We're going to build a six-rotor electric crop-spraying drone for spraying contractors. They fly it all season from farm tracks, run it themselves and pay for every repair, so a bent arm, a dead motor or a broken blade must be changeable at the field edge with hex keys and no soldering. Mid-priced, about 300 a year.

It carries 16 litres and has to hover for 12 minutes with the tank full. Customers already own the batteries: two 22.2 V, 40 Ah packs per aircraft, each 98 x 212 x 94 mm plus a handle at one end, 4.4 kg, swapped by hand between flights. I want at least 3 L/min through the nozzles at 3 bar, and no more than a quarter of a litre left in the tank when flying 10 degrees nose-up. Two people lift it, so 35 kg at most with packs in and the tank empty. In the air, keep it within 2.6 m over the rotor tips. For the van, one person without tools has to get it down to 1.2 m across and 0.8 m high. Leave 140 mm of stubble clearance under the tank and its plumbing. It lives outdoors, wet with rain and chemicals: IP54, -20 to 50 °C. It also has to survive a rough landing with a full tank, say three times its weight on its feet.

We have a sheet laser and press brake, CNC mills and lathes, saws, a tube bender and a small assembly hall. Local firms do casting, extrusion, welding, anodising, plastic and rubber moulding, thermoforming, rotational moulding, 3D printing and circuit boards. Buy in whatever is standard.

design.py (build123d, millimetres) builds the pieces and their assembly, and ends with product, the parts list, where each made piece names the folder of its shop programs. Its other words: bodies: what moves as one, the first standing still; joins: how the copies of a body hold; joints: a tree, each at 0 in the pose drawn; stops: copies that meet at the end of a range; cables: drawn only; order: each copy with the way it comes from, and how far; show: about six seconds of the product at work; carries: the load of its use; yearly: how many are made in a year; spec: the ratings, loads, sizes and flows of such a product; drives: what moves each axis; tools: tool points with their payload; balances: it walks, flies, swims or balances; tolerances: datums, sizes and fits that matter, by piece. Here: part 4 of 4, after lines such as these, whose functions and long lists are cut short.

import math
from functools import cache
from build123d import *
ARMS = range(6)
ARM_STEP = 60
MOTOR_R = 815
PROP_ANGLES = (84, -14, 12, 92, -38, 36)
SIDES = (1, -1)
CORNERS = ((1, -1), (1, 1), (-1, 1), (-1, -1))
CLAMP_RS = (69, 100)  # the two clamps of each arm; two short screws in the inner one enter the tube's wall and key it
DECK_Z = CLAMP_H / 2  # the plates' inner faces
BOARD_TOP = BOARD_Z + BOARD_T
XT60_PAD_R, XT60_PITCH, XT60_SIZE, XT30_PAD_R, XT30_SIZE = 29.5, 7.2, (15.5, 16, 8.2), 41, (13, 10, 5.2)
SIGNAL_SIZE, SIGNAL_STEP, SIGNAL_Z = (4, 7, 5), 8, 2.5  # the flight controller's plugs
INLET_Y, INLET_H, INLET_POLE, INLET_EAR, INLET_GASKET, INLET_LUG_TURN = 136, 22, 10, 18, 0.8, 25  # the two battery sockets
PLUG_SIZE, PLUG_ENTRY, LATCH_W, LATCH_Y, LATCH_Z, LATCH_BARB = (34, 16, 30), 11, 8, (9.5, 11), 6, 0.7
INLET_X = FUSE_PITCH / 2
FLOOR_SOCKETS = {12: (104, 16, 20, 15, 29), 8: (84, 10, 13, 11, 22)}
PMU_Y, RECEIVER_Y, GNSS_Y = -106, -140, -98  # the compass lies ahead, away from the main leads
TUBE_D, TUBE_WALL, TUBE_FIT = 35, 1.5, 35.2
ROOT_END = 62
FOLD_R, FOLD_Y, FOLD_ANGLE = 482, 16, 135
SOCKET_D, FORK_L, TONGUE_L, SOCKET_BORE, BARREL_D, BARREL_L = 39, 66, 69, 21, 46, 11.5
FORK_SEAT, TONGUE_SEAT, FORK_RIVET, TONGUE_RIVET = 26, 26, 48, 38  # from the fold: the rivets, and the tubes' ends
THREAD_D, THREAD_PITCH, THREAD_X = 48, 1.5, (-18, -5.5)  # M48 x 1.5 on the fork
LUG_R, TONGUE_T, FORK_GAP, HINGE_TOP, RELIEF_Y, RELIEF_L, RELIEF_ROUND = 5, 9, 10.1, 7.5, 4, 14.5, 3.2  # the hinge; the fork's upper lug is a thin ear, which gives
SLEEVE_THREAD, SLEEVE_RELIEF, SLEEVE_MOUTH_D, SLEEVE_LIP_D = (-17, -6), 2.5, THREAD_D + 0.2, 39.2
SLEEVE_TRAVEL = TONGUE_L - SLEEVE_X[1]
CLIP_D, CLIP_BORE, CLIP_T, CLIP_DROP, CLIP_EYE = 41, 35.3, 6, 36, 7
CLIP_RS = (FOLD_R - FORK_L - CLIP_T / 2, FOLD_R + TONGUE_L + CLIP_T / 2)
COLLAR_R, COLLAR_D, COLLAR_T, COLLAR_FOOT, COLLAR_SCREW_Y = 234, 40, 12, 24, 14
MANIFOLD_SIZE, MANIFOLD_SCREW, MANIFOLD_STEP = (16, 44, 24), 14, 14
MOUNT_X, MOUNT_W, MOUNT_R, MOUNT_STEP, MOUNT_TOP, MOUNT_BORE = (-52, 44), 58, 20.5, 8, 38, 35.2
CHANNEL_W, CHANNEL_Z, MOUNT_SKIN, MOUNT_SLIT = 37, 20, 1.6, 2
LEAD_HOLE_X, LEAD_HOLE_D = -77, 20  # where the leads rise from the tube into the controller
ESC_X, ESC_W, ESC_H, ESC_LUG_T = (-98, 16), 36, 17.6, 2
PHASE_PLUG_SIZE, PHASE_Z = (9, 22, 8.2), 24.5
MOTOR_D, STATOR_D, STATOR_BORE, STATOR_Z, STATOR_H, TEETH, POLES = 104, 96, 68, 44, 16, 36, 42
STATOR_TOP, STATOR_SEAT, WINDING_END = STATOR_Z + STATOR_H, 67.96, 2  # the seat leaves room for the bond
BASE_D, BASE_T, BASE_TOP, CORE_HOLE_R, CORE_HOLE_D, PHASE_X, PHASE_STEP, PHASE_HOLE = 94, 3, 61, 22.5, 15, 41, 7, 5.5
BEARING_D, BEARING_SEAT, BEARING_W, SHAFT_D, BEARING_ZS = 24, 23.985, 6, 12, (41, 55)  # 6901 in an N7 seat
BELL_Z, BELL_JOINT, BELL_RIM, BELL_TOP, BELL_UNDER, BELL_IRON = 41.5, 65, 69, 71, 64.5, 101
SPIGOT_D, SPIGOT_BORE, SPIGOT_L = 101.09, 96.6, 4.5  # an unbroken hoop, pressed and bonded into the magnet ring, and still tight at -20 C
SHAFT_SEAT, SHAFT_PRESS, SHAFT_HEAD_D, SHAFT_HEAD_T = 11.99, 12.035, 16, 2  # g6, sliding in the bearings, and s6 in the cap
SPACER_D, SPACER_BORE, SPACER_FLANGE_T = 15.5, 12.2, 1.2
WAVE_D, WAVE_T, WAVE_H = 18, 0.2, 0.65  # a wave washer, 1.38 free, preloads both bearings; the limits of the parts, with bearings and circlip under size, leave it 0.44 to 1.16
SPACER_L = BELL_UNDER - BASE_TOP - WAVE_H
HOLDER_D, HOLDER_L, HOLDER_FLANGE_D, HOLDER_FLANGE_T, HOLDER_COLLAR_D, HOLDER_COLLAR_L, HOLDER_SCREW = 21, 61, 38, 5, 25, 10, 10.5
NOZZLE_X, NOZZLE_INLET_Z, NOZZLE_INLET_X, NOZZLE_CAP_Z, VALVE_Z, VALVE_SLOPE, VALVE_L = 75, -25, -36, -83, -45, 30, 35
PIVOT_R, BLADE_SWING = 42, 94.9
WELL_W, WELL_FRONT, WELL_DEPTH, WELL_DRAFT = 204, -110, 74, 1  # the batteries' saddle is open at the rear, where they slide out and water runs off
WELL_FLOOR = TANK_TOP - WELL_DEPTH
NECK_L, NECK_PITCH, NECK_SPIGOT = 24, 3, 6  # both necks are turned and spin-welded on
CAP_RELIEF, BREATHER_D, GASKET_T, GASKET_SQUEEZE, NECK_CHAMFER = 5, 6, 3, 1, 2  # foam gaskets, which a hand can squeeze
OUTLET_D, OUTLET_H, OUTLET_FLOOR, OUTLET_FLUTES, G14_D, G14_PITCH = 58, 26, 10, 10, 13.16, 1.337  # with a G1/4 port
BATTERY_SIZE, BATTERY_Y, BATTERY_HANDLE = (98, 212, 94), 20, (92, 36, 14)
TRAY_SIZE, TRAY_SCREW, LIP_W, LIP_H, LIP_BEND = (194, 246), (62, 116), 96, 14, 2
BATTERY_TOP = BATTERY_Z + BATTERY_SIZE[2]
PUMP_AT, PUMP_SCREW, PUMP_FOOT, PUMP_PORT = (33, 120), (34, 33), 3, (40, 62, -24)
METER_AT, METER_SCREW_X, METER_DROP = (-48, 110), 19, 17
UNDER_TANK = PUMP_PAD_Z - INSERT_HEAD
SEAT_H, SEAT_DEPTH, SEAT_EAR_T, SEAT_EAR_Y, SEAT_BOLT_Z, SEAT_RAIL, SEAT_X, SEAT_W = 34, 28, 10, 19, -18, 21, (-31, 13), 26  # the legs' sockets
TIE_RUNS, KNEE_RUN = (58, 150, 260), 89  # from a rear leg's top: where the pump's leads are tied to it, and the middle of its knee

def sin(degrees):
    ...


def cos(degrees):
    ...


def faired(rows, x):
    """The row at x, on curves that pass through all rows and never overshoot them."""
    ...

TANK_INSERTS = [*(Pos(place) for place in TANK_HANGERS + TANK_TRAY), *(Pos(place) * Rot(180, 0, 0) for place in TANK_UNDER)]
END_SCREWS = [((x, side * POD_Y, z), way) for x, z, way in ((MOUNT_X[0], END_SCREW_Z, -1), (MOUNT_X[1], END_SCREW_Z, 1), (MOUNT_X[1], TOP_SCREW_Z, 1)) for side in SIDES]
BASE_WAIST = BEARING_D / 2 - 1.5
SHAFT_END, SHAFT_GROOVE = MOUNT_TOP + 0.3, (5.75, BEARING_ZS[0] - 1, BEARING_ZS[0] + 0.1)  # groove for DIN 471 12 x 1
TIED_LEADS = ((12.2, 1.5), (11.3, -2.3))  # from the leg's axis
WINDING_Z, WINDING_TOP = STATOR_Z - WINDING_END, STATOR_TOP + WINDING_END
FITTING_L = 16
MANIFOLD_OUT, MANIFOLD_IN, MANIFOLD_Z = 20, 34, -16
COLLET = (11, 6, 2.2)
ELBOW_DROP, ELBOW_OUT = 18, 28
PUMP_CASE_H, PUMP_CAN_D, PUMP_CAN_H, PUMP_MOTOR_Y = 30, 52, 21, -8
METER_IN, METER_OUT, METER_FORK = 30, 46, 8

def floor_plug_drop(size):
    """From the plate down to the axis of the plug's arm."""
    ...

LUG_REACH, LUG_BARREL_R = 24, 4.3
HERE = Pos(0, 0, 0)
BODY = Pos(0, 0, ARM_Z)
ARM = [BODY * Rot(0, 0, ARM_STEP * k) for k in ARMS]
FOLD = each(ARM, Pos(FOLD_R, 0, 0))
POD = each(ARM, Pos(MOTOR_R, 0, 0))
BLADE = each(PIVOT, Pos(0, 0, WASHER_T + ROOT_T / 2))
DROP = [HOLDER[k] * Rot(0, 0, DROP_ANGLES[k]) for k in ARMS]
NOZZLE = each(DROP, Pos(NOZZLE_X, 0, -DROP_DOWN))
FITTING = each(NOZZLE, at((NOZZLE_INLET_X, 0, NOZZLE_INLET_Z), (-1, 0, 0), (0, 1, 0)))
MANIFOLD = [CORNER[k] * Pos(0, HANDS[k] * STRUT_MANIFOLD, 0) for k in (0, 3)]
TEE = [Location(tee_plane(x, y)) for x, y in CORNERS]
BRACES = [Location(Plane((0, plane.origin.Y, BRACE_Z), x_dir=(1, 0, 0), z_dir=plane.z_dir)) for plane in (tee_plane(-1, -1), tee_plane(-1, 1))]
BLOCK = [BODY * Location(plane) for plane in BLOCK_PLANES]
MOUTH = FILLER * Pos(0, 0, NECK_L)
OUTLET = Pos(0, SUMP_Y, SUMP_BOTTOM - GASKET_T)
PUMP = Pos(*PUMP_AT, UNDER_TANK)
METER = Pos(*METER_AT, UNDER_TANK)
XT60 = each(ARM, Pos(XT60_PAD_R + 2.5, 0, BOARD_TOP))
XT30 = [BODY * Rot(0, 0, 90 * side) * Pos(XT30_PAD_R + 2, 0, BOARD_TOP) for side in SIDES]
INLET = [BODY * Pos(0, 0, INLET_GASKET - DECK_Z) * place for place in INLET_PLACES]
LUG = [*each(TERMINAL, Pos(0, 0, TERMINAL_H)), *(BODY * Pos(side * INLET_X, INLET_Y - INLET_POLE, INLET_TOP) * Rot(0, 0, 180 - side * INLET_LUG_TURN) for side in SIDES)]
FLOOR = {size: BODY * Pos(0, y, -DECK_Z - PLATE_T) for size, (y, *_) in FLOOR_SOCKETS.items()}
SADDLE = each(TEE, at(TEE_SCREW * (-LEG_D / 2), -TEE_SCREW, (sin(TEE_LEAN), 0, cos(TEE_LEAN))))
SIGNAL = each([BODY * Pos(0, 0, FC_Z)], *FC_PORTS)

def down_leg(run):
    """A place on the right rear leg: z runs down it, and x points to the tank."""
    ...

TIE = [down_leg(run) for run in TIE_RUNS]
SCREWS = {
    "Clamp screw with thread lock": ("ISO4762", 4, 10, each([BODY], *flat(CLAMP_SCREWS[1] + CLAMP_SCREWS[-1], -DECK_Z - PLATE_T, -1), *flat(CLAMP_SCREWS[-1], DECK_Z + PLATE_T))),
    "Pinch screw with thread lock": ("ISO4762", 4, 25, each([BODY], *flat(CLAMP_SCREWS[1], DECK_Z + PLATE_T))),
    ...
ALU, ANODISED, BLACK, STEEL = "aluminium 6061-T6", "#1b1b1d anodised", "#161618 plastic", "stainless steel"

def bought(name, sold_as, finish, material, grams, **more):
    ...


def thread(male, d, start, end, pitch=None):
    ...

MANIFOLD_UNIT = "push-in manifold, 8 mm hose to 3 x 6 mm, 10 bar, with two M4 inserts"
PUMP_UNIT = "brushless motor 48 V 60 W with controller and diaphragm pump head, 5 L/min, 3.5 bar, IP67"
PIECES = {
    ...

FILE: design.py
    **bought("Manifold", MANIFOLD_UNIT, BLACK, "acetal", 24, threads=[thread(False, 4, (0, side * MANIFOLD_SCREW, 0), (0, side * MANIFOLD_SCREW, -9)) for side in SIDES]),
    **bought("Outlet elbow", "push-in elbow G1/4, 12 mm hose, with strainer", BLACK, "acetal", 20, threads=[thread(True, G14_D, (0, 0, 0), (0, 0, 7), G14_PITCH)]),
    **bought("Pump", PUMP_UNIT, BLACK, "PA6-GF30", 310), **bought("Pump rotor", PUMP_UNIT, ANODISED, "steel", 80),
    **bought("Flow meter", "turbine flow meter 5 V, 0.5 to 8 L/min, with 8 mm push-in Y outlet", "white plastic", "acetal", 45),
    **{f"Foam foot {hand}": {"bought": "EVA foam tube 42 x 20, 250 long", "finish": "#2b2b2c foam", "material": "foam", "grams": 22} for hand in "AB"},
}


def of(name, arm, count=1):
    """The copies of a piece on that arm, or that corner."""
    return [f"{name}-{count * arm + k + 1}" for k in range(count)]


def one(name, arm):
    return f"{name}-{arm + 1}"


def run(name, first, last):
    return [f"{name}-{k}" for k in range(first, last + 1)]


def point(frame, x=0, y=0, z=0):
    return [round(v, 3) for v in (frame * Pos(x, y, z)).position]


def way(frame, x, y, z):
    return [round(v, 5) for v in (frame * Pos(x, y, z)).position - frame.position]


def blade(arm, k):
    return f"Propeller blade {'CW' if arm % 2 else 'CCW'}-{arm // 2 * 2 + k + 1}"


LEGS = ("Leg A-1", "Leg B-2", "Leg A-2", "Leg B-1")  # by corner
FEET = tuple(leg.replace("Leg", "Foam foot") for leg in LEGS)
NOZZLE_PARTS = ("Nozzle body", "Valve cap", "Valve diaphragm", "Valve spring", "Spray cap", "Spray tip")
OUTER_ARM = {**dict.fromkeys(("Tongue socket", "Outer tube", "Motor mount", "Speed controller", "Nose cap", "Motor base", "Motor stator", "Motor winding", "Nozzle plate", "Tube holder",
                              "Drop tube", "Tube plug", "Tube grommet", "Drop tube screw with thread lock", "Nozzle screw", "Hose fitting", "Fitting collar", "Phase plug", *NOZZLE_PARTS), 1),
             **dict.fromkeys(("Bearing outer ring", "Pod pinch screw with thread lock", "Pod bolt", "Pod nut"), 2),
             **dict.fromkeys(("Motor screw with thread lock", "Pod standoff", "Plate screw with thread lock", "Holder screw with thread lock"), 4), "Pod screw with thread lock": len(END_SCREWS)}
SPINNING = {**dict.fromkeys(("Motor rotor", "Rotor cap", "Motor shaft", "Shaft spacer", "Bearing wave washer", "Circlip", "Propeller hub", "Hub strap", "Strap screw with thread lock"), 1),
            "Bearing inner ring": 2, "Blade screw with thread lock": 2, "Blade wave washer": 2, "Blade washer": 4, "Hub screw with thread lock": 4}
SLEEVE_TURNS = math.ceil((THREAD_X[1] - SLEEVE_THREAD[0]) / THREAD_PITCH)
ROTOR_RPM, PUMP_RPM = 4400, 3500


def stowed(arm):
    """That arm's blades folded back along it."""
    turn = (ARM_STEP * arm + 90 - PROP_ANGLES[arm] + 180) % 360 - 180
    return {f"rotor {arm + 1}": turn, f"blade {arm + 1}a": 90, f"blade {arm + 1}b": -90}


bodies, joints, joins, stops = {"frame": ["Lower plate-1"]}, [], [], []
for k in ARMS:
    n = k + 1
    clips, rivets, washers = of("Hose clip", k, 2), of("Arm rivet", k, 6), of("Friction washer", k, 2)
    inner, outer, fork, tongue, base, shaft, hub = (one(name, k) for name in ("Inner tube", "Outer tube", "Fork socket", "Tongue socket", "Motor base", "Motor shaft", "Propeller hub"))
    bodies[f"arm {n}"] = [copy for name, count in OUTER_ARM.items() for copy in of(name, k, count)] + [clips[1], *rivets[4:], *washers, of("Lead bush", k, 2)[1]]
    bodies[f"sleeve {n}"] = of("Lock sleeve", k)
    bodies[f"rotor {n}"] = [copy for name, count in SPINNING.items() for copy in of(name, k, count)]
    joints += [
        {"name": f"fold {n}", "type": "hinge", "on": "frame", "moves": f"arm {n}", "at": point(FOLD[k], y=FOLD_Y), "axis": [0, 0, 1], "range": [0, FOLD_ANGLE],
         "holds_by": [washers[0], fork], "after": {f"sleeve {n}.slide": SLEEVE_TRAVEL, **stowed(k), **stowed(n % 6)}},
        # The sleeve is a union nut, captive on the tongue: it leaves the fork's thread after eight turns and slides the rest of its way, up to the hose clip
        {"name": f"sleeve {n}", "type": "turn-slide", "on": f"arm {n}", "moves": f"sleeve {n}", "at": point(FOLD[k]), "axis": way(ARM[k], 1, 0, 0),
         "range": {"slide": [0, SLEEVE_TRAVEL], "turn": [0, 360 * SLEEVE_TURNS]}, "holds_by": [one("Lock O-ring", k), one("Lock sleeve", k)]},
        {"name": f"rotor {n}", "type": "hinge", "on": f"arm {n}", "moves": f"rotor {n}", "at": point(POD[k], z=STATOR_Z + STATOR_H / 2), "axis": [0, 0, 1]}]
    stops += [{"joint": f"fold {n}", "at": end, "between": [tongue, fork]} for end in (0, FOLD_ANGLE)]
    stops += [{"joint": f"sleeve {n}.slide", "at": end, "between": [one("Lock sleeve", k), piece]} for end, piece in ((0, tongue), (SLEEVE_TRAVEL, clips[1]))]
    for i, letter in enumerate("ab"):
        name = f"blade {n}{letter}"
        bodies[name] = [blade(k, i), of("Blade bush", k, 2)[i]]
        joins.append([*bodies[name], "overmould"])
        joints.append({"name": name, "type": "hinge", "on": f"rotor {n}", "moves": name, "at": point(BLADE[2 * k + i]), "axis": [0, 0, 1], "range": [-BLADE_SWING, BLADE_SWING],
                       "holds_by": [of("Blade washer", k, 4)[2 * i + 1], of("Blade bush", k, 2)[i]]})
        stops += [{"joint": name, "at": side * BLADE_SWING, "between": [blade(k, i), hub]} for side in SIDES]
    joins += [*([clamp, inner, "clamp"] for clamp in of("Root clamp", k, 2)), [one("Arm seal", k), inner, "press"], *([washer, tongue, "glue"] for washer in washers),
              *([piece, tube, "glue"] for piece, tube in ((one("Strut collar", k), inner), (clips[0], inner), (fork, inner), (tongue, outer), (clips[1], outer))),
              *([rivet, tube, "stake"] for rivet, tube in zip(rivets, [inner] * 4 + [outer] * 2)), [one("Lock O-ring", k), fork, "snap"],
              [one("Motor mount", k), outer, "clamp"], [one("Motor stator", k), base, "glue"], *([piece, one("Rotor cap", k), "press"] for piece in (one("Motor rotor", k), shaft)),
              *([ring, base, "press"] for ring in of("Bearing outer ring", k, 2)), [one("Circlip", k), shaft, "snap"],
              [one("Nozzle body", k), one("Drop tube", k), "clamp"], [one("Fitting collar", k), one("Hose fitting", k), "snap"], [one("Tube plug", k), one("Drop tube", k), "press"],
              [one("Tube grommet", k), outer, "snap"], [one("Phase plug", k), one("Speed controller", k), "press"],
              [one("Motor socket", k), "Power board-1", "solder"], [one("Motor plug", k), one("Motor socket", k), "press"]]  # these plugs are held by their sprung contacts, and pull out by hand
bodies["pump rotor"], bodies["filler cap"] = ["Pump rotor-1"], ["Filler cap-1", "Vent valve-1"]
joints += [{"name": "pump", "type": "hinge", "on": "frame", "moves": "pump rotor", "at": point(PUMP, 0, PUMP_MOTOR_Y, -PUMP_CASE_H), "axis": [0, 0, 1]},
           {"name": "filler cap", "type": "screw", "on": "frame", "moves": "filler cap", "at": point(MOUTH), "axis": way(MOUTH, 0, 0, 1), "pitch": NECK_PITCH, "range": [0, 2520], "comes_out": True}]
for k in range(len(CORNERS)):
    joins += [[FEET[k], LEGS[k], "glue"], [one("Skid coupling", k), LEGS[k], "glue"], [one("Skid coupling", k), one("Skid", k // 2), "glue"], [one("Canopy grommet", k), "Canopy-1", "snap"],
              *([one(half, k), one("Tank rail", k // 2), "clamp"] for half in ("Tank clamp", "Tank clamp cap"))]
for k in range(len(SIDES)):
    joins += [[one("Auxiliary socket", k), "Power board-1", "solder"], [one("Auxiliary plug", k), one("Auxiliary socket", k), "press"], [one("Power terminal", k), "Power board-1", "press"],
              [one("Battery plug", k), one("Battery socket", k), "snap"], [one("Battery pad", k), "Battery plate-1", "glue"],
              [one("Battery", k), one("Battery pad", k), "rests"],
              *([one("Battery strap", k), rail, "tie"] for rail in run("Tank rail", 1, 2))]  # the straps close by hook and loop
joins += [["Filler neck-1", "Tank-1", "weld"], ["Outlet neck-1", "Tank-1", "weld"]]  # spin welds
# The tank's inserts are pressed in hot, so that their knurls fill with plastic, and are not moulded in
joins += [*([insert, "Tank-1", "press"] for insert in run("Tank insert", 1, len(TANK_INSERTS))), *([tie, LEGS[1], "tie"] for tie in run("Cable tie", 1, len(TIE))),
          *([plug, "Flight controller-1", "press"] for plug in run("Signal plug", 1, len(SIGNAL))), *([pad, "Battery plate-1", "glue"] for pad in ("Battery buffer-1", "Lip pad-1")),
          ["Vent valve-1", "Filler cap-1", "snap"], ["Rim seal-1", "Lower plate-1", "glue"],
          *([module, seat, "glue"] for module, seat in (("Controller pad-1", "Controller deck-1"), ("Flight controller-1", "Controller pad-1"), ("Power module-1", "Lower plate-1"),
                                                       ("Receiver-1", "Lower plate-1"), ("Satellite antenna-1", "Upper plate-1")))]  # double-sided tape


# ---------------------------------------------------------------- order of assembly
def put(names, side=None, travel=40, frame=HERE):
    names = [names] if isinstance(names, str) else list(names)
    return {"put": names, "from": way(frame, *side), "travel": travel} if side else {"put": names}


def group(name, *steps):
    return {"group": name, "steps": list(steps)}


def driven(name, first, last):
    """Steps that drive these screws home; those that point the same way go in one step."""
    _, _, length, places = SCREWS[name]
    steps = {}
    for k in range(first, last + 1):
        steps.setdefault(tuple(way(places[k - 1], 0, 0, 1)), []).append(f"{name}-{k}")
    return [put(names, side, length + 3) for side, names in steps.items()]


def nutted(name, bolt, first, last):
    return [put(f"{name}-{k}", (0, 0, -1), 12, SCREWS[bolt][3][k - 1]) for k in range(first, last + 1)]


ABOVE, BELOW, OUT, IN = (0, 0, 1), (0, 0, -1), (1, 0, 0), (-1, 0, 0)


def arm_steps(k):
    n, arm = k + 1, ARM[k]
    clips, rivets, rings = of("Hose clip", k, 2), of("Arm rivet", k, 6), list(zip(of("Bearing outer ring", k, 2), of("Bearing inner ring", k, 2)))
    riveted = [[put(rivet, (0, side, 0), 12, arm) for rivet, side in zip(rivets[2 * i:], SIDES)] for i in range(3)]
    two, four, bushes = (2 * k + 1, 2 * k + 2), (4 * k + 1, 4 * k + 4), of("Lead bush", k, 2)
    return [
        group(f"tongue {n}", put(one("Tongue socket", k)), *(put(washer, side, 25) for washer, side in zip(of("Friction washer", k, 2), (ABOVE, BELOW))), put(bushes[1], OUT, 75, arm)),
        group(f"bell {n}", put(one("Rotor cap", k)), put(one("Motor shaft", k), ABOVE), put(one("Motor rotor", k), BELOW),
              put(one("Bearing wave washer", k), BELOW), put(one("Shaft spacer", k), BELOW)),
        group(f"motor {n}", put(one("Motor base", k)), put(rings[0], BELOW, 15), put(rings[1], ABOVE, 15), put([one("Motor stator", k), one("Motor winding", k)], ABOVE, 25),
              put(f"@bell {n}", ABOVE), put(one("Circlip", k), BELOW, 8)),
        group(f"holder {n}", put(one("Nozzle plate", k)), put(one("Tube holder", k), BELOW, 10), *driven("Holder screw with thread lock", *four)),
        group(f"sprayer {n}", put(one("Drop tube", k)), put([one(name, k) for name in NOZZLE_PARTS], OUT, 90, DROP[k]), *driven("Nozzle screw", n, n),
              put([one("Hose fitting", k), one("Fitting collar", k)], IN, 8, DROP[k]), put(one("Tube plug", k), OUT, 15, DROP[k])),
        group(f"arm {n}", put(one("Fork socket", k)), put(one("Lock O-ring", k), IN, 55, arm), put(bushes[0], IN, 70, arm), put(one("Inner tube", k), IN, 45, arm), *riveted[1], put(clips[0], IN, 360, arm),
              put(one("Strut collar", k), IN, 190, arm), *riveted[0], put(one("Arm seal", k), IN, 130, arm), put(f"@tongue {n}", OUT, 15, arm),
              put(one("Fold spring", k), ABOVE, 20), put(one("Hinge pin", k), ABOVE, 40), put(one("Outer tube", k), OUT, 50, arm), *riveted[2],
              put(one("Lock sleeve", k), OUT, 410, arm), put(clips[1], OUT, 320, arm), put(one("Motor mount", k), OUT, 100, arm),
              *driven("Pod bolt", *two), *driven("Pod pinch screw with thread lock", *two), *nutted("Pod nut", "Pod bolt", *two), put(one("Tube grommet", k), ABOVE, 15),
              put(one("Speed controller", k), ABOVE, 30), put(f"@motor {n}", ABOVE, 10), put(one("Phase plug", k), OUT, 35, arm), put(one("Nose cap", k), OUT, 10, arm), *driven("Pod screw with thread lock", 6 * k + 1, 6 * k + 6),
              *driven("Motor screw with thread lock", *four), put(of("Pod standoff", k, 4), BELOW, 10), put(f"@holder {n}", BELOW, 10), *driven("Plate screw with thread lock", *four),
              put(f"@sprayer {n}", BELOW, HOLDER_L + 5), *driven("Drop tube screw with thread lock", n, n)),
        put(one("Motor plug", k), OUT, 10, arm), put(f"@arm {n}", OUT, 130, arm)]


def propeller_steps(k):
    n, washers = k + 1, of("Blade washer", k, 4)
    return [*(group(f"blade {n}{letter}", put(of("Blade bush", k, 2)[i]), put(blade(k, i), ABOVE, 10)) for i, letter in enumerate("ab")),
            put(one("Propeller hub", k), ABOVE, 10), *driven("Hub screw with thread lock", 4 * k + 1, 4 * k + 4), put(washers[::2], ABOVE, 15), *(put(f"@blade {n}{letter}", ABOVE, 30) for letter in "ab"),
            put(washers[1::2], ABOVE, 10), put(of("Blade wave washer", k, 2), ABOVE, 10), put(one("Hub strap", k), ABOVE, 10), put(of("Blade screw with thread lock", k, 2), ABOVE, 25),
            *driven("Strap screw with thread lock", n, n)]


def side_steps(k, x):
    front, rear = (0, 1) if x > 0 else (3, 2)
    return [*(group(f"leg {c + 1}", put(LEGS[c]), {"put": [FEET[c]], "along": LEGS[c]}, put(one("Skid coupling", c), (0, -CORNERS[c][1], 0), 25)) for c in (front, rear)),
            group(f"side {k + 1}", put(one("Skid", k)), put(f"@leg {front + 1}", (0, -1, 0), 25), put(f"@leg {rear + 1}", (0, 1, 0), 25)),
            {"put": [f"@side {k + 1}"], "path": [[0, 0, -SEAT_DEPTH - 4], [150 * x, 0, 0]]}]


def brace_steps(k, corners):
    steps = [step for c in corners for step in (put(one("Brace tee", c), IN, 20, TEE[c]), *driven("Brace bolt", c + 1, c + 1), *nutted("Brace nut", "Brace bolt", c + 1, c + 1))]
    return [group(f"brace {k + 1}", put(one("Brace", k)), *steps), put(f"@brace {k + 1}", BELOW, 70, BRACES[k])]


# A controller's leads carry the tube's grommet before their plugs are soldered on. They go plugs first through the bare hole and the whole arm; then the grommet is pressed in
# and the controller lowered onto it. The leads are passed through the root clamps and plugged in before their arm slides home; hoses come last
# Magnet ring and shaft go into the rotor cap with retaining compound
order = [
    put("Lower plate-1"), put("Rim seal-1", BELOW, 10), put(run("Root clamp", 1, 12), ABOVE, 10), *driven("Clamp screw with thread lock", 1, 24), put(run("Canopy block", 1, 4), ABOVE, 10),
    put(run("Socket gasket", 1, 2), ABOVE, 10), put(run("Battery socket", 1, 2), ABOVE, 10), *driven("Body screw with thread lock", 1, 12),
    put(["Pump socket-1", "Meter socket-1"], BELOW, 20), put(["Pump socket nut-1", "Meter socket nut-1"], ABOVE, 20), put(run("Board post", 1, 4), ABOVE, 10), *driven("Post screw with thread lock", 1, 4),
    group("board", put("Power board-1"), put(run("Motor socket", 1, 6) + run("Auxiliary socket", 1, 2) + run("Power terminal", 1, 2), ABOVE, 10),
          *(put(one("Auxiliary plug", k), OUT, 10, XT30[k]) for k in (0, 1))),
    put("@board", ABOVE, 50), put(run("Deck post", 1, 4), ABOVE, 10), put([*run("Cable lug", 1, 4), "Main fuse-1"], ABOVE, 10),
    put(run("Terminal spring washer", 1, 6), ABOVE, 10), *driven("Terminal screw", 1, 6), put(["Power module-1", "Receiver-1"], ABOVE, 10),
    *(step for k in ARMS for step in arm_steps(k)),
    put("Controller deck-1", ABOVE, 15), *driven("Post screw with thread lock", 5, 8), put("Controller pad-1", ABOVE, 10), put("Flight controller-1", ABOVE, 10),
    *(put(one("Signal plug", k), OUT, 10, port) for k, port in enumerate(SIGNAL)),
    put("Upper plate-1", ABOVE, 20), *driven("Clamp screw with thread lock", 25, 36), *driven("Root screw with thread lock", 1, 12), *driven("Pinch screw with thread lock", 1, 12),
    put("Satellite antenna-1", ABOVE, 10),
    *(group(f"strut {k + 1}", put(one("Strut", k)), put([one("Leg socket", k), *(name for side in {0: [0], 3: [1]}.get(k, []) for name in (one("Manifold", side), *of("Manifold collet", side, 3)))], BELOW, 10), *driven("Strut screw with thread lock", 9 + 2 * k, 10 + 2 * k),
            *{0: driven("Strut screw with thread lock", 17, 18), 3: driven("Strut screw with thread lock", 19, 20)}.get(k, [])) for k in range(4)),
    *(put(f"@strut {k + 1}", BELOW, 20) for k in range(4)), *driven("Strut screw with thread lock", 1, 8),
    *(group(f"rail {k + 1}", put(one("Tank rail", k)), put(of("Tank clamp", k, 2), BELOW, 15), put(of("Tank clamp cap", k, 2), ABOVE, 15),
            *driven("Rail screw with thread lock", 2 * k + 1, 2 * k + 2)) for k in range(2)),
    group("tank", put("Tank-1"), put(run("Tank insert", 1, 12), ABOVE, 20), put(run("Tank insert", 13, 18), BELOW, 20),
          put("Filler neck-1", ABOVE, 10, MOUTH), put("Outlet neck-1", BELOW, 10), put("Battery plate-1", ABOVE, WELL_DEPTH + 5),
          put(["Pump-1", "Pump rotor-1"], BELOW, 10), put("Flow meter-1", BELOW, 10), put(run("Tank washer", 1, 4), ABOVE, 10), put(run("Tank washer", 5, 10), BELOW, 10),
          *driven("Tank screw with thread lock", 1, 10), put([*run("Battery pad", 1, 2), "Battery buffer-1", "Lip pad-1"], ABOVE, WELL_DEPTH),
          put("Outlet gasket-1", BELOW, 10), put("Outlet cap-1", BELOW, 20),
          put("Outlet elbow-1", BELOW, 12), put("Filler gasket-1", ABOVE, 10, MOUTH), put("Filler cap-1", ABOVE, 25, MOUTH), put("Vent valve-1", ABOVE, 15, MOUTH),
          put("@rail 1", ABOVE, 20), put("@rail 2", ABOVE, 20), *driven("Hanger screw with thread lock", 1, 8)),
    put("@tank", BELOW, 60), *side_steps(0, 1), *side_steps(1, -1), *driven("Leg bolt", 1, 4), *nutted("Leg nut", "Leg bolt", 1, 4),
    *brace_steps(0, (0, 3)), *brace_steps(1, (1, 2)), *(put(one("Saddle washer", c), ABOVE, 10, SADDLE[c]) for c in range(4)), *driven("Tee screw with thread lock", 1, 4),
    put(["Pump plug-1", "Meter plug-1"], BELOW, 15), {"put": run("Cable tie", 1, len(TIE)), "in_place": "wound"},
    group("canopy", put("Canopy-1"), *(put(one("Canopy grommet", k), ABOVE, 8, BLOCK[k]) for k in range(4))), put("@canopy", ABOVE, 70),
    *(put(one("Canopy eyelet", k), ABOVE, 8, BLOCK[k]) for k in range(4)), *driven("Canopy screw", 1, 4),
    *(step for k in ARMS for step in propeller_steps(k)),
    {"put": run("Battery", 1, 2), "path": [[0, 0, LIP_H], [0, 360, 0]]}, {"put": run("Battery strap", 1, 2), "in_place": "wound"},
    {"put": run("Battery plug", 1, 2), "path": [[0, 0, -PLUG_SIZE[2]], [0, 200, 0]]},
]

# ---------------------------------------------------------------- leads and hoses
# Rails
#   44.4 V, 133 A in hover and 360 A for the seconds of full throttle: two 22.2 V packs > latched battery plugs (the isolator) > battery sockets, joined in series by the 500 A fuse,
#       which only a dead short opens > 16 mm2 silicone leads, side by side > 490 A power elements > power board
#   44.4 V, 22 A in hover and at most 60 A, six times: power board, XT60 > two fine-stranded 4 mm2 leads in polyurethane, twisted for the compass's sake > 80 A speed controller
#       > phase plug > three 4 mm2 silicone leads > motor
#   44.4 V, 1.4 A: power board, 5 A fuse, XT30 > M12 socket in the floor > the pump's own controller
#   5 V, 3 A: power board, 2 A fuse, XT30 > power module > flight controller, which feeds receiver, satellite antenna and, by the M8 socket, the flow meter
# Signals, each in a sheathed lead with its own return and a keyed plug at the flight controller
#   flight controller > six speed controllers and, by the M12 socket, the pump (pulses); receiver, satellite antenna and flow meter > flight controller
#   The motors are sensorless and have no brakes. The pilot stops them by radio, and they stop when their pulses end.
RED_LEAD, BLACK_LEAD, HOSE = "#c0281e rubber", "black rubber", "clear"
AHEAD, ASTERN = (0, -1, 0), (0, 1, 0)


def via(frame, *points, body="frame"):
    """Points of a cable, each a place and a heading in that frame."""
    return [[body, point(frame, *place), way(frame, *Vector(heading).normalized())] for place, heading in points]


def mirrored(side, *points):
    return via(HERE, *(((side * x, y, z), (side * u, v, w)) for (x, y, z), (u, v, w) in points))


def cable(d, finish, *stretches):
    return {"d": d, "finish": finish, "through": [p for stretch in stretches for p in stretch]}


# An arm's two power leads and its signal lead lie evenly round the tubes' axis. Along the arm: their distance from it, and the turns that they have made.
# In the inner tube they are heat-set to a coil, which pays out the 41 mm that a fold takes and draws them back with 3 N. In the fold the power leads lie away from the pin, and bend to 17.5 mm.
LEAD_D, SIGNAL_D, TWIST_R, COIL_R = 4.5, 2.5, 3, 10
INNER_LAY = ((CLAMP_RS[1], TWIST_R, 0), (COLLAR_R, TWIST_R, 1), (COLLAR_R + 45, COIL_R, 1.5), (FOLD_R - FORK_RIVET - 45, COIL_R, 3.75), (FOLD_R - FORK_RIVET, TWIST_R, 4.25), (FOLD_R - 3, TWIST_R, 4.25))
OUTER_LAY = ((FOLD_R + 3, TWIST_R, 0.25), (FOLD_R + TONGUE_RIVET, TWIST_R, 0.25), (MOTOR_R + LEAD_HOLE_X - 50, TWIST_R, 2), (MOTOR_R + LEAD_HOLE_X - 24, TWIST_R, 2))


def laid(rows, start):
    """One lead of such a lay, with a point at least every quarter of a turn; start is its angle from the top."""
    def place(x):
        _, radius, turns = faired(rows, x)
        return Vector(x, radius * sin(start + 360 * turns), radius * cos(start + 360 * turns))

    stations = [a[0] + (b[0] - a[0]) * k / steps for a, b in zip(rows, rows[1:]) for steps in [max(1, round(4 * (b[2] - a[2])))] for k in range(steps)]
    return [(place(x), place(x + 0.01) - place(x - 0.01)) for x in (*stations, rows[-1][0])]


def through_arm(k, start, end_x):
    """Along both tubes, and up through the grommet into the speed controller."""
    body = f"arm {k + 1}"
    return [*via(ARM[k], *laid(INNER_LAY, start)), *via(ARM[k], *laid(OUTER_LAY, start), body=body), *via(POD[k], ((end_x, TWIST_R * sin(start), CHANNEL_Z), ABOVE), body=body)]


def from_plug(port):
    return via(SIGNAL[port], ((SIGNAL_SIZE[0], 0, SIGNAL_SIZE[2] / 2), OUT))


cables = []
for k in ARMS:
    body, aside = f"arm {k + 1}", (0, 1, -1)[k % 3]
    for pole, colour in zip(SIDES, (RED_LEAD, BLACK_LEAD)):
        cables.append(cable(LEAD_D, colour, via(XT60[k], ((XT60_SIZE[0] + 9, pole * XT60_PITCH / 2, XT60_SIZE[2] / 2), OUT)), through_arm(k, 120 * pole, LEAD_HOLE_X + 2)))
    cables.append(cable(SIGNAL_D, BLACK_LEAD, from_plug(k), via(ARM[k], ((ROOT_END + 4, 6 * aside, 12), (1, -0.25 * aside, -0.3))), through_arm(k, 0, LEAD_HOLE_X - 3)))
    for y in (-PHASE_STEP, 0, PHASE_STEP):
        rise = MOUNT_TOP + 0.5 - PHASE_Z
        cables.append(cable(LEAD_D, BLACK_LEAD, via(POD[k], ((ESC_X[1] + PHASE_PLUG_SIZE[0], y, PHASE_Z), OUT), ((PHASE_X - rise, y, PHASE_Z), OUT), ((PHASE_X, y, PHASE_Z + rise), ABOVE),
                                                 ((PHASE_X, y, WINDING_Z), ABOVE), body=body)))

small_z, plug_end = BOARD_TOP + XT30_SIZE[2] / 2, XT30_PAD_R + 2 + XT30_SIZE[0] + 7
for k, (side, colour) in enumerate(zip(SIDES, (RED_LEAD, BLACK_LEAD))):
    cables.append(cable(7, colour, via(LUG[k], ((0, LUG_REACH, LUG_BARREL_R), ASTERN)), via(BODY, ((side * 5, 68, 3), ASTERN)), via(LUG[k + 2], ((0, LUG_REACH, LUG_BARREL_R), AHEAD))))
    for pole, pole_colour in zip(SIDES, (RED_LEAD, BLACK_LEAD)):
        cables.append(cable(7, pole_colour, via(HERE, ((side * INLET_X, BATTERY_Y + 90 - side * pole * INLET_POLE, BATTERY_TOP), ABOVE)), via(INLET[k], ((pole * INLET_POLE, 0, PLUG_ENTRY - PLUG_SIZE[2]), ABOVE))))

def down_to_underside(lead, size):
    """From a plug under the floor out over the batteries' way, down the right rear leg, and in under the tank."""
    y, drop = FLOOR_SOCKETS[size][0], floor_plug_drop(size)
    return [*via(FLOOR[size], ((FLOOR_SOCKETS[size][4], 0, -drop), OUT), ((55, 0, -drop), OUT), ((108, 146 - y - 5 * lead, -24), (1, 0.3, -0.2)), ((138, 153 - y - 5 * lead, -53), (0.5, -0.3, -0.8))),
            *(p for frame in (TIE[0], down_leg(KNEE_RUN), *TIE[1:]) for p in via(frame, ((*TIED_LEADS[lead], 0), ABOVE))), *via(HERE, ((150, 226 - TIED_LEADS[lead][1], UNDER_TANK - 14), IN))]


def into_floor(size, x):
    return via(FLOOR[size], ((x, 0, FLOOR_SOCKETS[size][3]), BELOW))


pump_end = PUMP_AT[1] + PUMP_PORT[1] + 21
cables += [
    cable(3.5, BLACK_LEAD, via(BODY, ((0, -plug_end, small_z), AHEAD), ((0, PMU_Y + 14, small_z - 5), AHEAD))),
    cable(2.5, BLACK_LEAD, from_plug(6), via(BODY, ((-4, -60, 18), AHEAD), ((-4, -80, 18), AHEAD), ((-4, PMU_Y, 14 - DECK_Z), BELOW))),
    cable(3, BLACK_LEAD, from_plug(7), via(BODY, ((0, GNSS_Y + 25, 30), AHEAD))),
    cable(2.5, BLACK_LEAD, from_plug(8), via(BODY, ((4, -60, 18), AHEAD), ((4, -112, 18), AHEAD), ((4, RECEIVER_Y, 13 - DECK_Z), BELOW))),
    cable(3.5, BLACK_LEAD, via(BODY, ((0, plug_end, small_z), ASTERN), ((3, 93, 1), ASTERN)), into_floor(12, 2)),
    cable(2.5, BLACK_LEAD, from_plug(9), via(BODY, ((3, 60, 17), ASTERN), ((1, 86, 17), ASTERN)), into_floor(12, -2)),
    cable(2.5, BLACK_LEAD, from_plug(10), via(BODY, ((-2, 60, 17), ASTERN)), into_floor(8, 0)),
    cable(4.5, BLACK_LEAD, down_to_underside(0, 12), via(HERE, ((PUMP_AT[0] + 20, 226, UNDER_TANK - 14), IN), ((PUMP_AT[0], pump_end, UNDER_TANK - 14), AHEAD))),
    cable(3, BLACK_LEAD, down_to_underside(1, 8), via(HERE, ((0, 232, UNDER_TANK - 14), IN), ((METER_AT[0], 180, UNDER_TANK - 5), AHEAD), ((METER_AT[0], METER_AT[1] + 17, UNDER_TANK - 5), AHEAD)))]

# Hoses: sump > pump > flow meter > a manifold on each side > six nozzles
reach, port_y, port_z = PUMP_PORT
cables += [
    cable(12, HOSE, via(OUTLET, ((ELBOW_OUT - 12, 0, GASKET_SQUEEZE - OUTLET_FLOOR - ELBOW_DROP), OUT), ((reach, 0, GASKET_SQUEEZE - OUTLET_FLOOR - ELBOW_DROP), OUT)), via(HERE, ((119, 89, 186), (0, 1, 0.25)), ((119, 136, 200), (0, 1, 0.25))),
          via(PUMP, ((reach, port_y, port_z), IN), ((reach - 12, port_y, port_z), IN))),
    cable(8, HOSE, via(PUMP, ((12 - reach, port_y, port_z), IN), ((-reach, port_y, port_z), IN)), via(METER, ((0, METER_IN + 10, -METER_DROP), AHEAD), ((0, METER_IN - 12, -METER_DROP), AHEAD)))]
for side, manifold in zip(SIDES, MANIFOLD):
    under = [((10, -60, 217), OUT)] if side > 0 else []
    cables.append(cable(8, HOSE, via(METER, ((side * METER_FORK, 12 - METER_OUT, -METER_DROP), AHEAD), ((side * METER_FORK, -METER_OUT - 70, -METER_DROP), AHEAD)), via(HERE, *under),
                        mirrored(side, ((125, -60, 235), (1, 0, 0.4)), ((196, -57, 340), (0.15, 0, 1))), via(manifold, ((0, 0, -MANIFOLD_IN - 15), ABOVE), ((0, 0, 12 - MANIFOLD_IN), ABOVE))))
    # From the manifold to the front, the side and the rear arm
    routes = ([((238, -114, 525), (-0.3, -1, 0.05)), ((165, -232, 541), (-0.4, -1, 0.08)), ((172, -298, 545), (0.5, -0.866, 0))],
              [((279, -45, 533), (0.55, 1, 0.2)), ((328, 0, 545), OUT)],
              [((266, -36, 515), ASTERN), ((228, 112, 524), (-0.45, 1, 0.08)), ((165, 232, 541), (-0.4, 1, 0.08)), ((172, 298, 545), (0.5, 0.866, 0))])
    for outlet, k, route in zip((-1, 0, 1), (5, 0, 1) if side > 0 else (4, 3, 2), routes):
        body, y = f"arm {k + 1}", side * outlet * MANIFOLD_STEP
        inner, outer = (((r + dx, 0, -CLIP_DROP), OUT) for r, dx in zip(CLIP_RS, (-CLIP_T, CLIP_T)))
        cables.append(cable(6, HOSE, via(manifold, ((MANIFOLD_OUT - 12, y, MANIFOLD_Z), OUT), ((MANIFOLD_OUT + COLLET[2], y, MANIFOLD_Z), OUT)), mirrored(side, *route),
                            via(ARM[k], inner, ((CLIP_RS[0] + CLIP_T, 0, -CLIP_DROP), OUT), ((FOLD_R, 0, -CLIP_DROP - 20), OUT)),
                            via(ARM[k], ((CLIP_RS[1] - CLIP_T, 0, -CLIP_DROP), OUT), outer, body=body), via(POD[k], ((-80, 0, -CLIP_DROP), OUT), ((-32, 0, -75), (0.3, 0, -1)), body=body),
                            via(DROP[k], ((-32, 0, -95), BELOW), body=body), via(FITTING[k], ((0, 0, FITTING_L + 2), BELOW), ((0, 0, 2), BELOW), body=body)))


def limits(datums, *features):
    return {"general": "ISO 2768-mK", "datums": [list(place) for place in datums], "features": list(features)}


def fit(place, size, **more):
    return {"at": list(place), "size": size, **more}


def level(place, within):
    return {"at": list(place), "place": within}


def socket_fits(side, half_width, lug_z, **pin_hole):
    """The end face, the barrel, the seats of tube and lead bush, the pin's hole and the two faces of the hinge."""
    return limits([(0, -FOLD_Y, 0), (3 * side, -BARREL_D / 2, 0)], fit((3 * side, -BARREL_D / 2, 0), "h8"), fit((side * (FORK_SEAT + 5), 0, TUBE_FIT / 2), "H9", position=0.05),
                  fit((side * RELIEF_L / 2, -SOCKET_BORE / 2, 0), "H12"), fit((0, FOLD_Y, lug_z), position=0.1, **pin_hole), *(level((side * LUG_R, FOLD_Y, z * half_width), 0.02) for z in SIDES))


BORE_Z = (BELL_UNDER + BELL_TOP) / 2
TOLERANCES = {
    # Bearing seats N7; the stator has 0.025 to 0.085 for its bond, and with the magnet ring it runs within 0.1 of true in the air gap of 0.5
    "Motor base": limits([(BASE_D / 2 - 2, 0, MOUNT_TOP), (0, 0, BEARING_ZS[0] + BEARING_W / 2)], *(fit((0, 0, z + BEARING_W / 2), [-0.013, 0.008], position=0.03, ra=0.8) for z in BEARING_ZS),
                         fit((STATOR_SEAT / 2, 0, STATOR_Z + STATOR_H / 2), [-0.015, 0.015], position=0.03), level((STATOR_BORE / 2 + 1, 0, STATOR_Z), 0.05),
                         *(level((BASE_WAIST + 0.5, 0, z), 0.03) for z in (BEARING_ZS[0] + BEARING_W, BEARING_ZS[1]))),
    # g6 in the bearings, and s6, which is 0.010 to 0.039 tight, in the cap
    "Motor shaft": limits([(SHAFT_HEAD_D / 2 - 1, 0, BELL_TOP), (SHAFT_SEAT / 2, 0, STATOR_Z + STATOR_H / 2)], fit((SHAFT_SEAT / 2, 0, STATOR_Z + STATOR_H / 2), [-0.007, 0.004], ra=0.4),
                          fit((SHAFT_PRESS / 2, 0, BORE_Z), [-0.007, 0.004], position=0.01, ra=0.4), level((SHAFT_GROOVE[0] + 0.1, 0, SHAFT_GROOVE[1]), 0.03)),
    # The spigot is 0.056 to 0.102 tight in the magnet ring
    "Rotor cap": limits([(SHAFT_HEAD_D / 2, 0, BELL_TOP), (0, 0, BORE_Z)], fit((0, 0, BORE_Z), "H7", ra=0.8), fit((SPIGOT_D / 2, 0, BELL_JOINT - SPIGOT_L / 2), [-0.012, 0.012], position=0.03),
                        level((WAVE_D / 2, 0, BELL_UNDER), 0.03), level((MOTOR_D / 2 - 0.5, 0, BELL_JOINT), 0.05)),
    "Shaft spacer": limits([(SPACER_D / 2 - 0.5, 0, 0)], fit((0, 0, SPACER_L / 2), "H11"), level((SPACER_D / 2, 0, SPACER_L), 0.03)),
    # The tongue and its bonded washers go into the slot with 0.06 of play, give or take 0.12, which the ear takes up
    "Fork socket": socket_fits(-1, FORK_GAP / 2, HINGE_TOP - 1, size="H7"), "Tongue socket": socket_fits(1, TONGUE_T / 2, 0, size="H12"),
}

spin = {f"rotor {k + 1}": 1080 * (-1) ** k for k in ARMS}
product = {
    "name": "Agricultural spraying hexacopter drone, 16 L",
    "yearly": 300,
    "pieces": PIECES,
    "bodies": bodies,
    "joins": joins,
    "joints": joints,
    "stops": stops,
    "cables": cables,
    "drives": [*({"joint": f"rotor {k + 1}", "by": [one("Motor stator", k), one("Motor rotor", k)], "rated": 3.5, "peak": 7, "speed": 6 * ROTOR_RPM} for k in ARMS),
               {"joint": "pump", "by": ["Pump-1", "Pump rotor-1"], "rated": 0.15, "peak": 0.3, "speed": 6 * PUMP_RPM}],
    "tools": [{"on": "Tank-1", "at": [0, 0, WELL_FLOOR - 10], "payload_kg": 16}],
    "tolerances": TOLERANCES,
    "balances": True,
    "carries": [{"on": ["Tank-1"], "newtons": 157}],
    "order": order,
    "show": [{"move": {**spin, "pump": 1080}, "seconds": 3, "steady": True},
             {"move": {name: value + spin.get(name, 0) for k in ARMS for name, value in stowed(k).items() if name in spin}, "seconds": 0.6},
             {"move": {name: value for k in ARMS for name, value in stowed(k).items() if name not in spin}, "seconds": 0.8},
             {"move": {f"sleeve {k + 1}.{motion}": value for k in ARMS for motion, value in (("turn", 360 * SLEEVE_TURNS), ("slide", THREAD_PITCH * SLEEVE_TURNS))}, "seconds": 0.6},
             {"move": {f"sleeve {k + 1}.slide": SLEEVE_TRAVEL for k in ARMS}, "seconds": 0.3},
             {"move": {f"fold {k + 1}": 120 for k in ARMS}, "seconds": 1.5}],
    # Watts and hours are those of hovering with a full tank; rpm and load are the overspeed that rotor and arm must bear.
    "spec": {"grams": 26600, "volts": 44.4, "watts": 5900, "ip": 54, "run_hours": 0.2, "celsius": [-20, 50], "use": "outdoor, wet", "rpm": 4700,
             "loads": [{"on": "Motor base-1", "newtons": 163, "way": [0, 0, 1], "at": point(POD[0], z=STATOR_Z)}],
             "flows": [{"of": "water", "bar": 0.03, "in": point(MOUTH, z=-15), "out": point(OUTLET, ELBOW_OUT - 2, 0, GASKET_SQUEEZE - OUTLET_FLOOR - ELBOW_DROP), "bore": 8},
                       {"of": "water", "bar": 3.5, "in": point(FITTING[0], z=FITTING_L - 2), "out": point(NOZZLE[0], z=NOZZLE_CAP_Z - 23), "bore": 1}]},
}
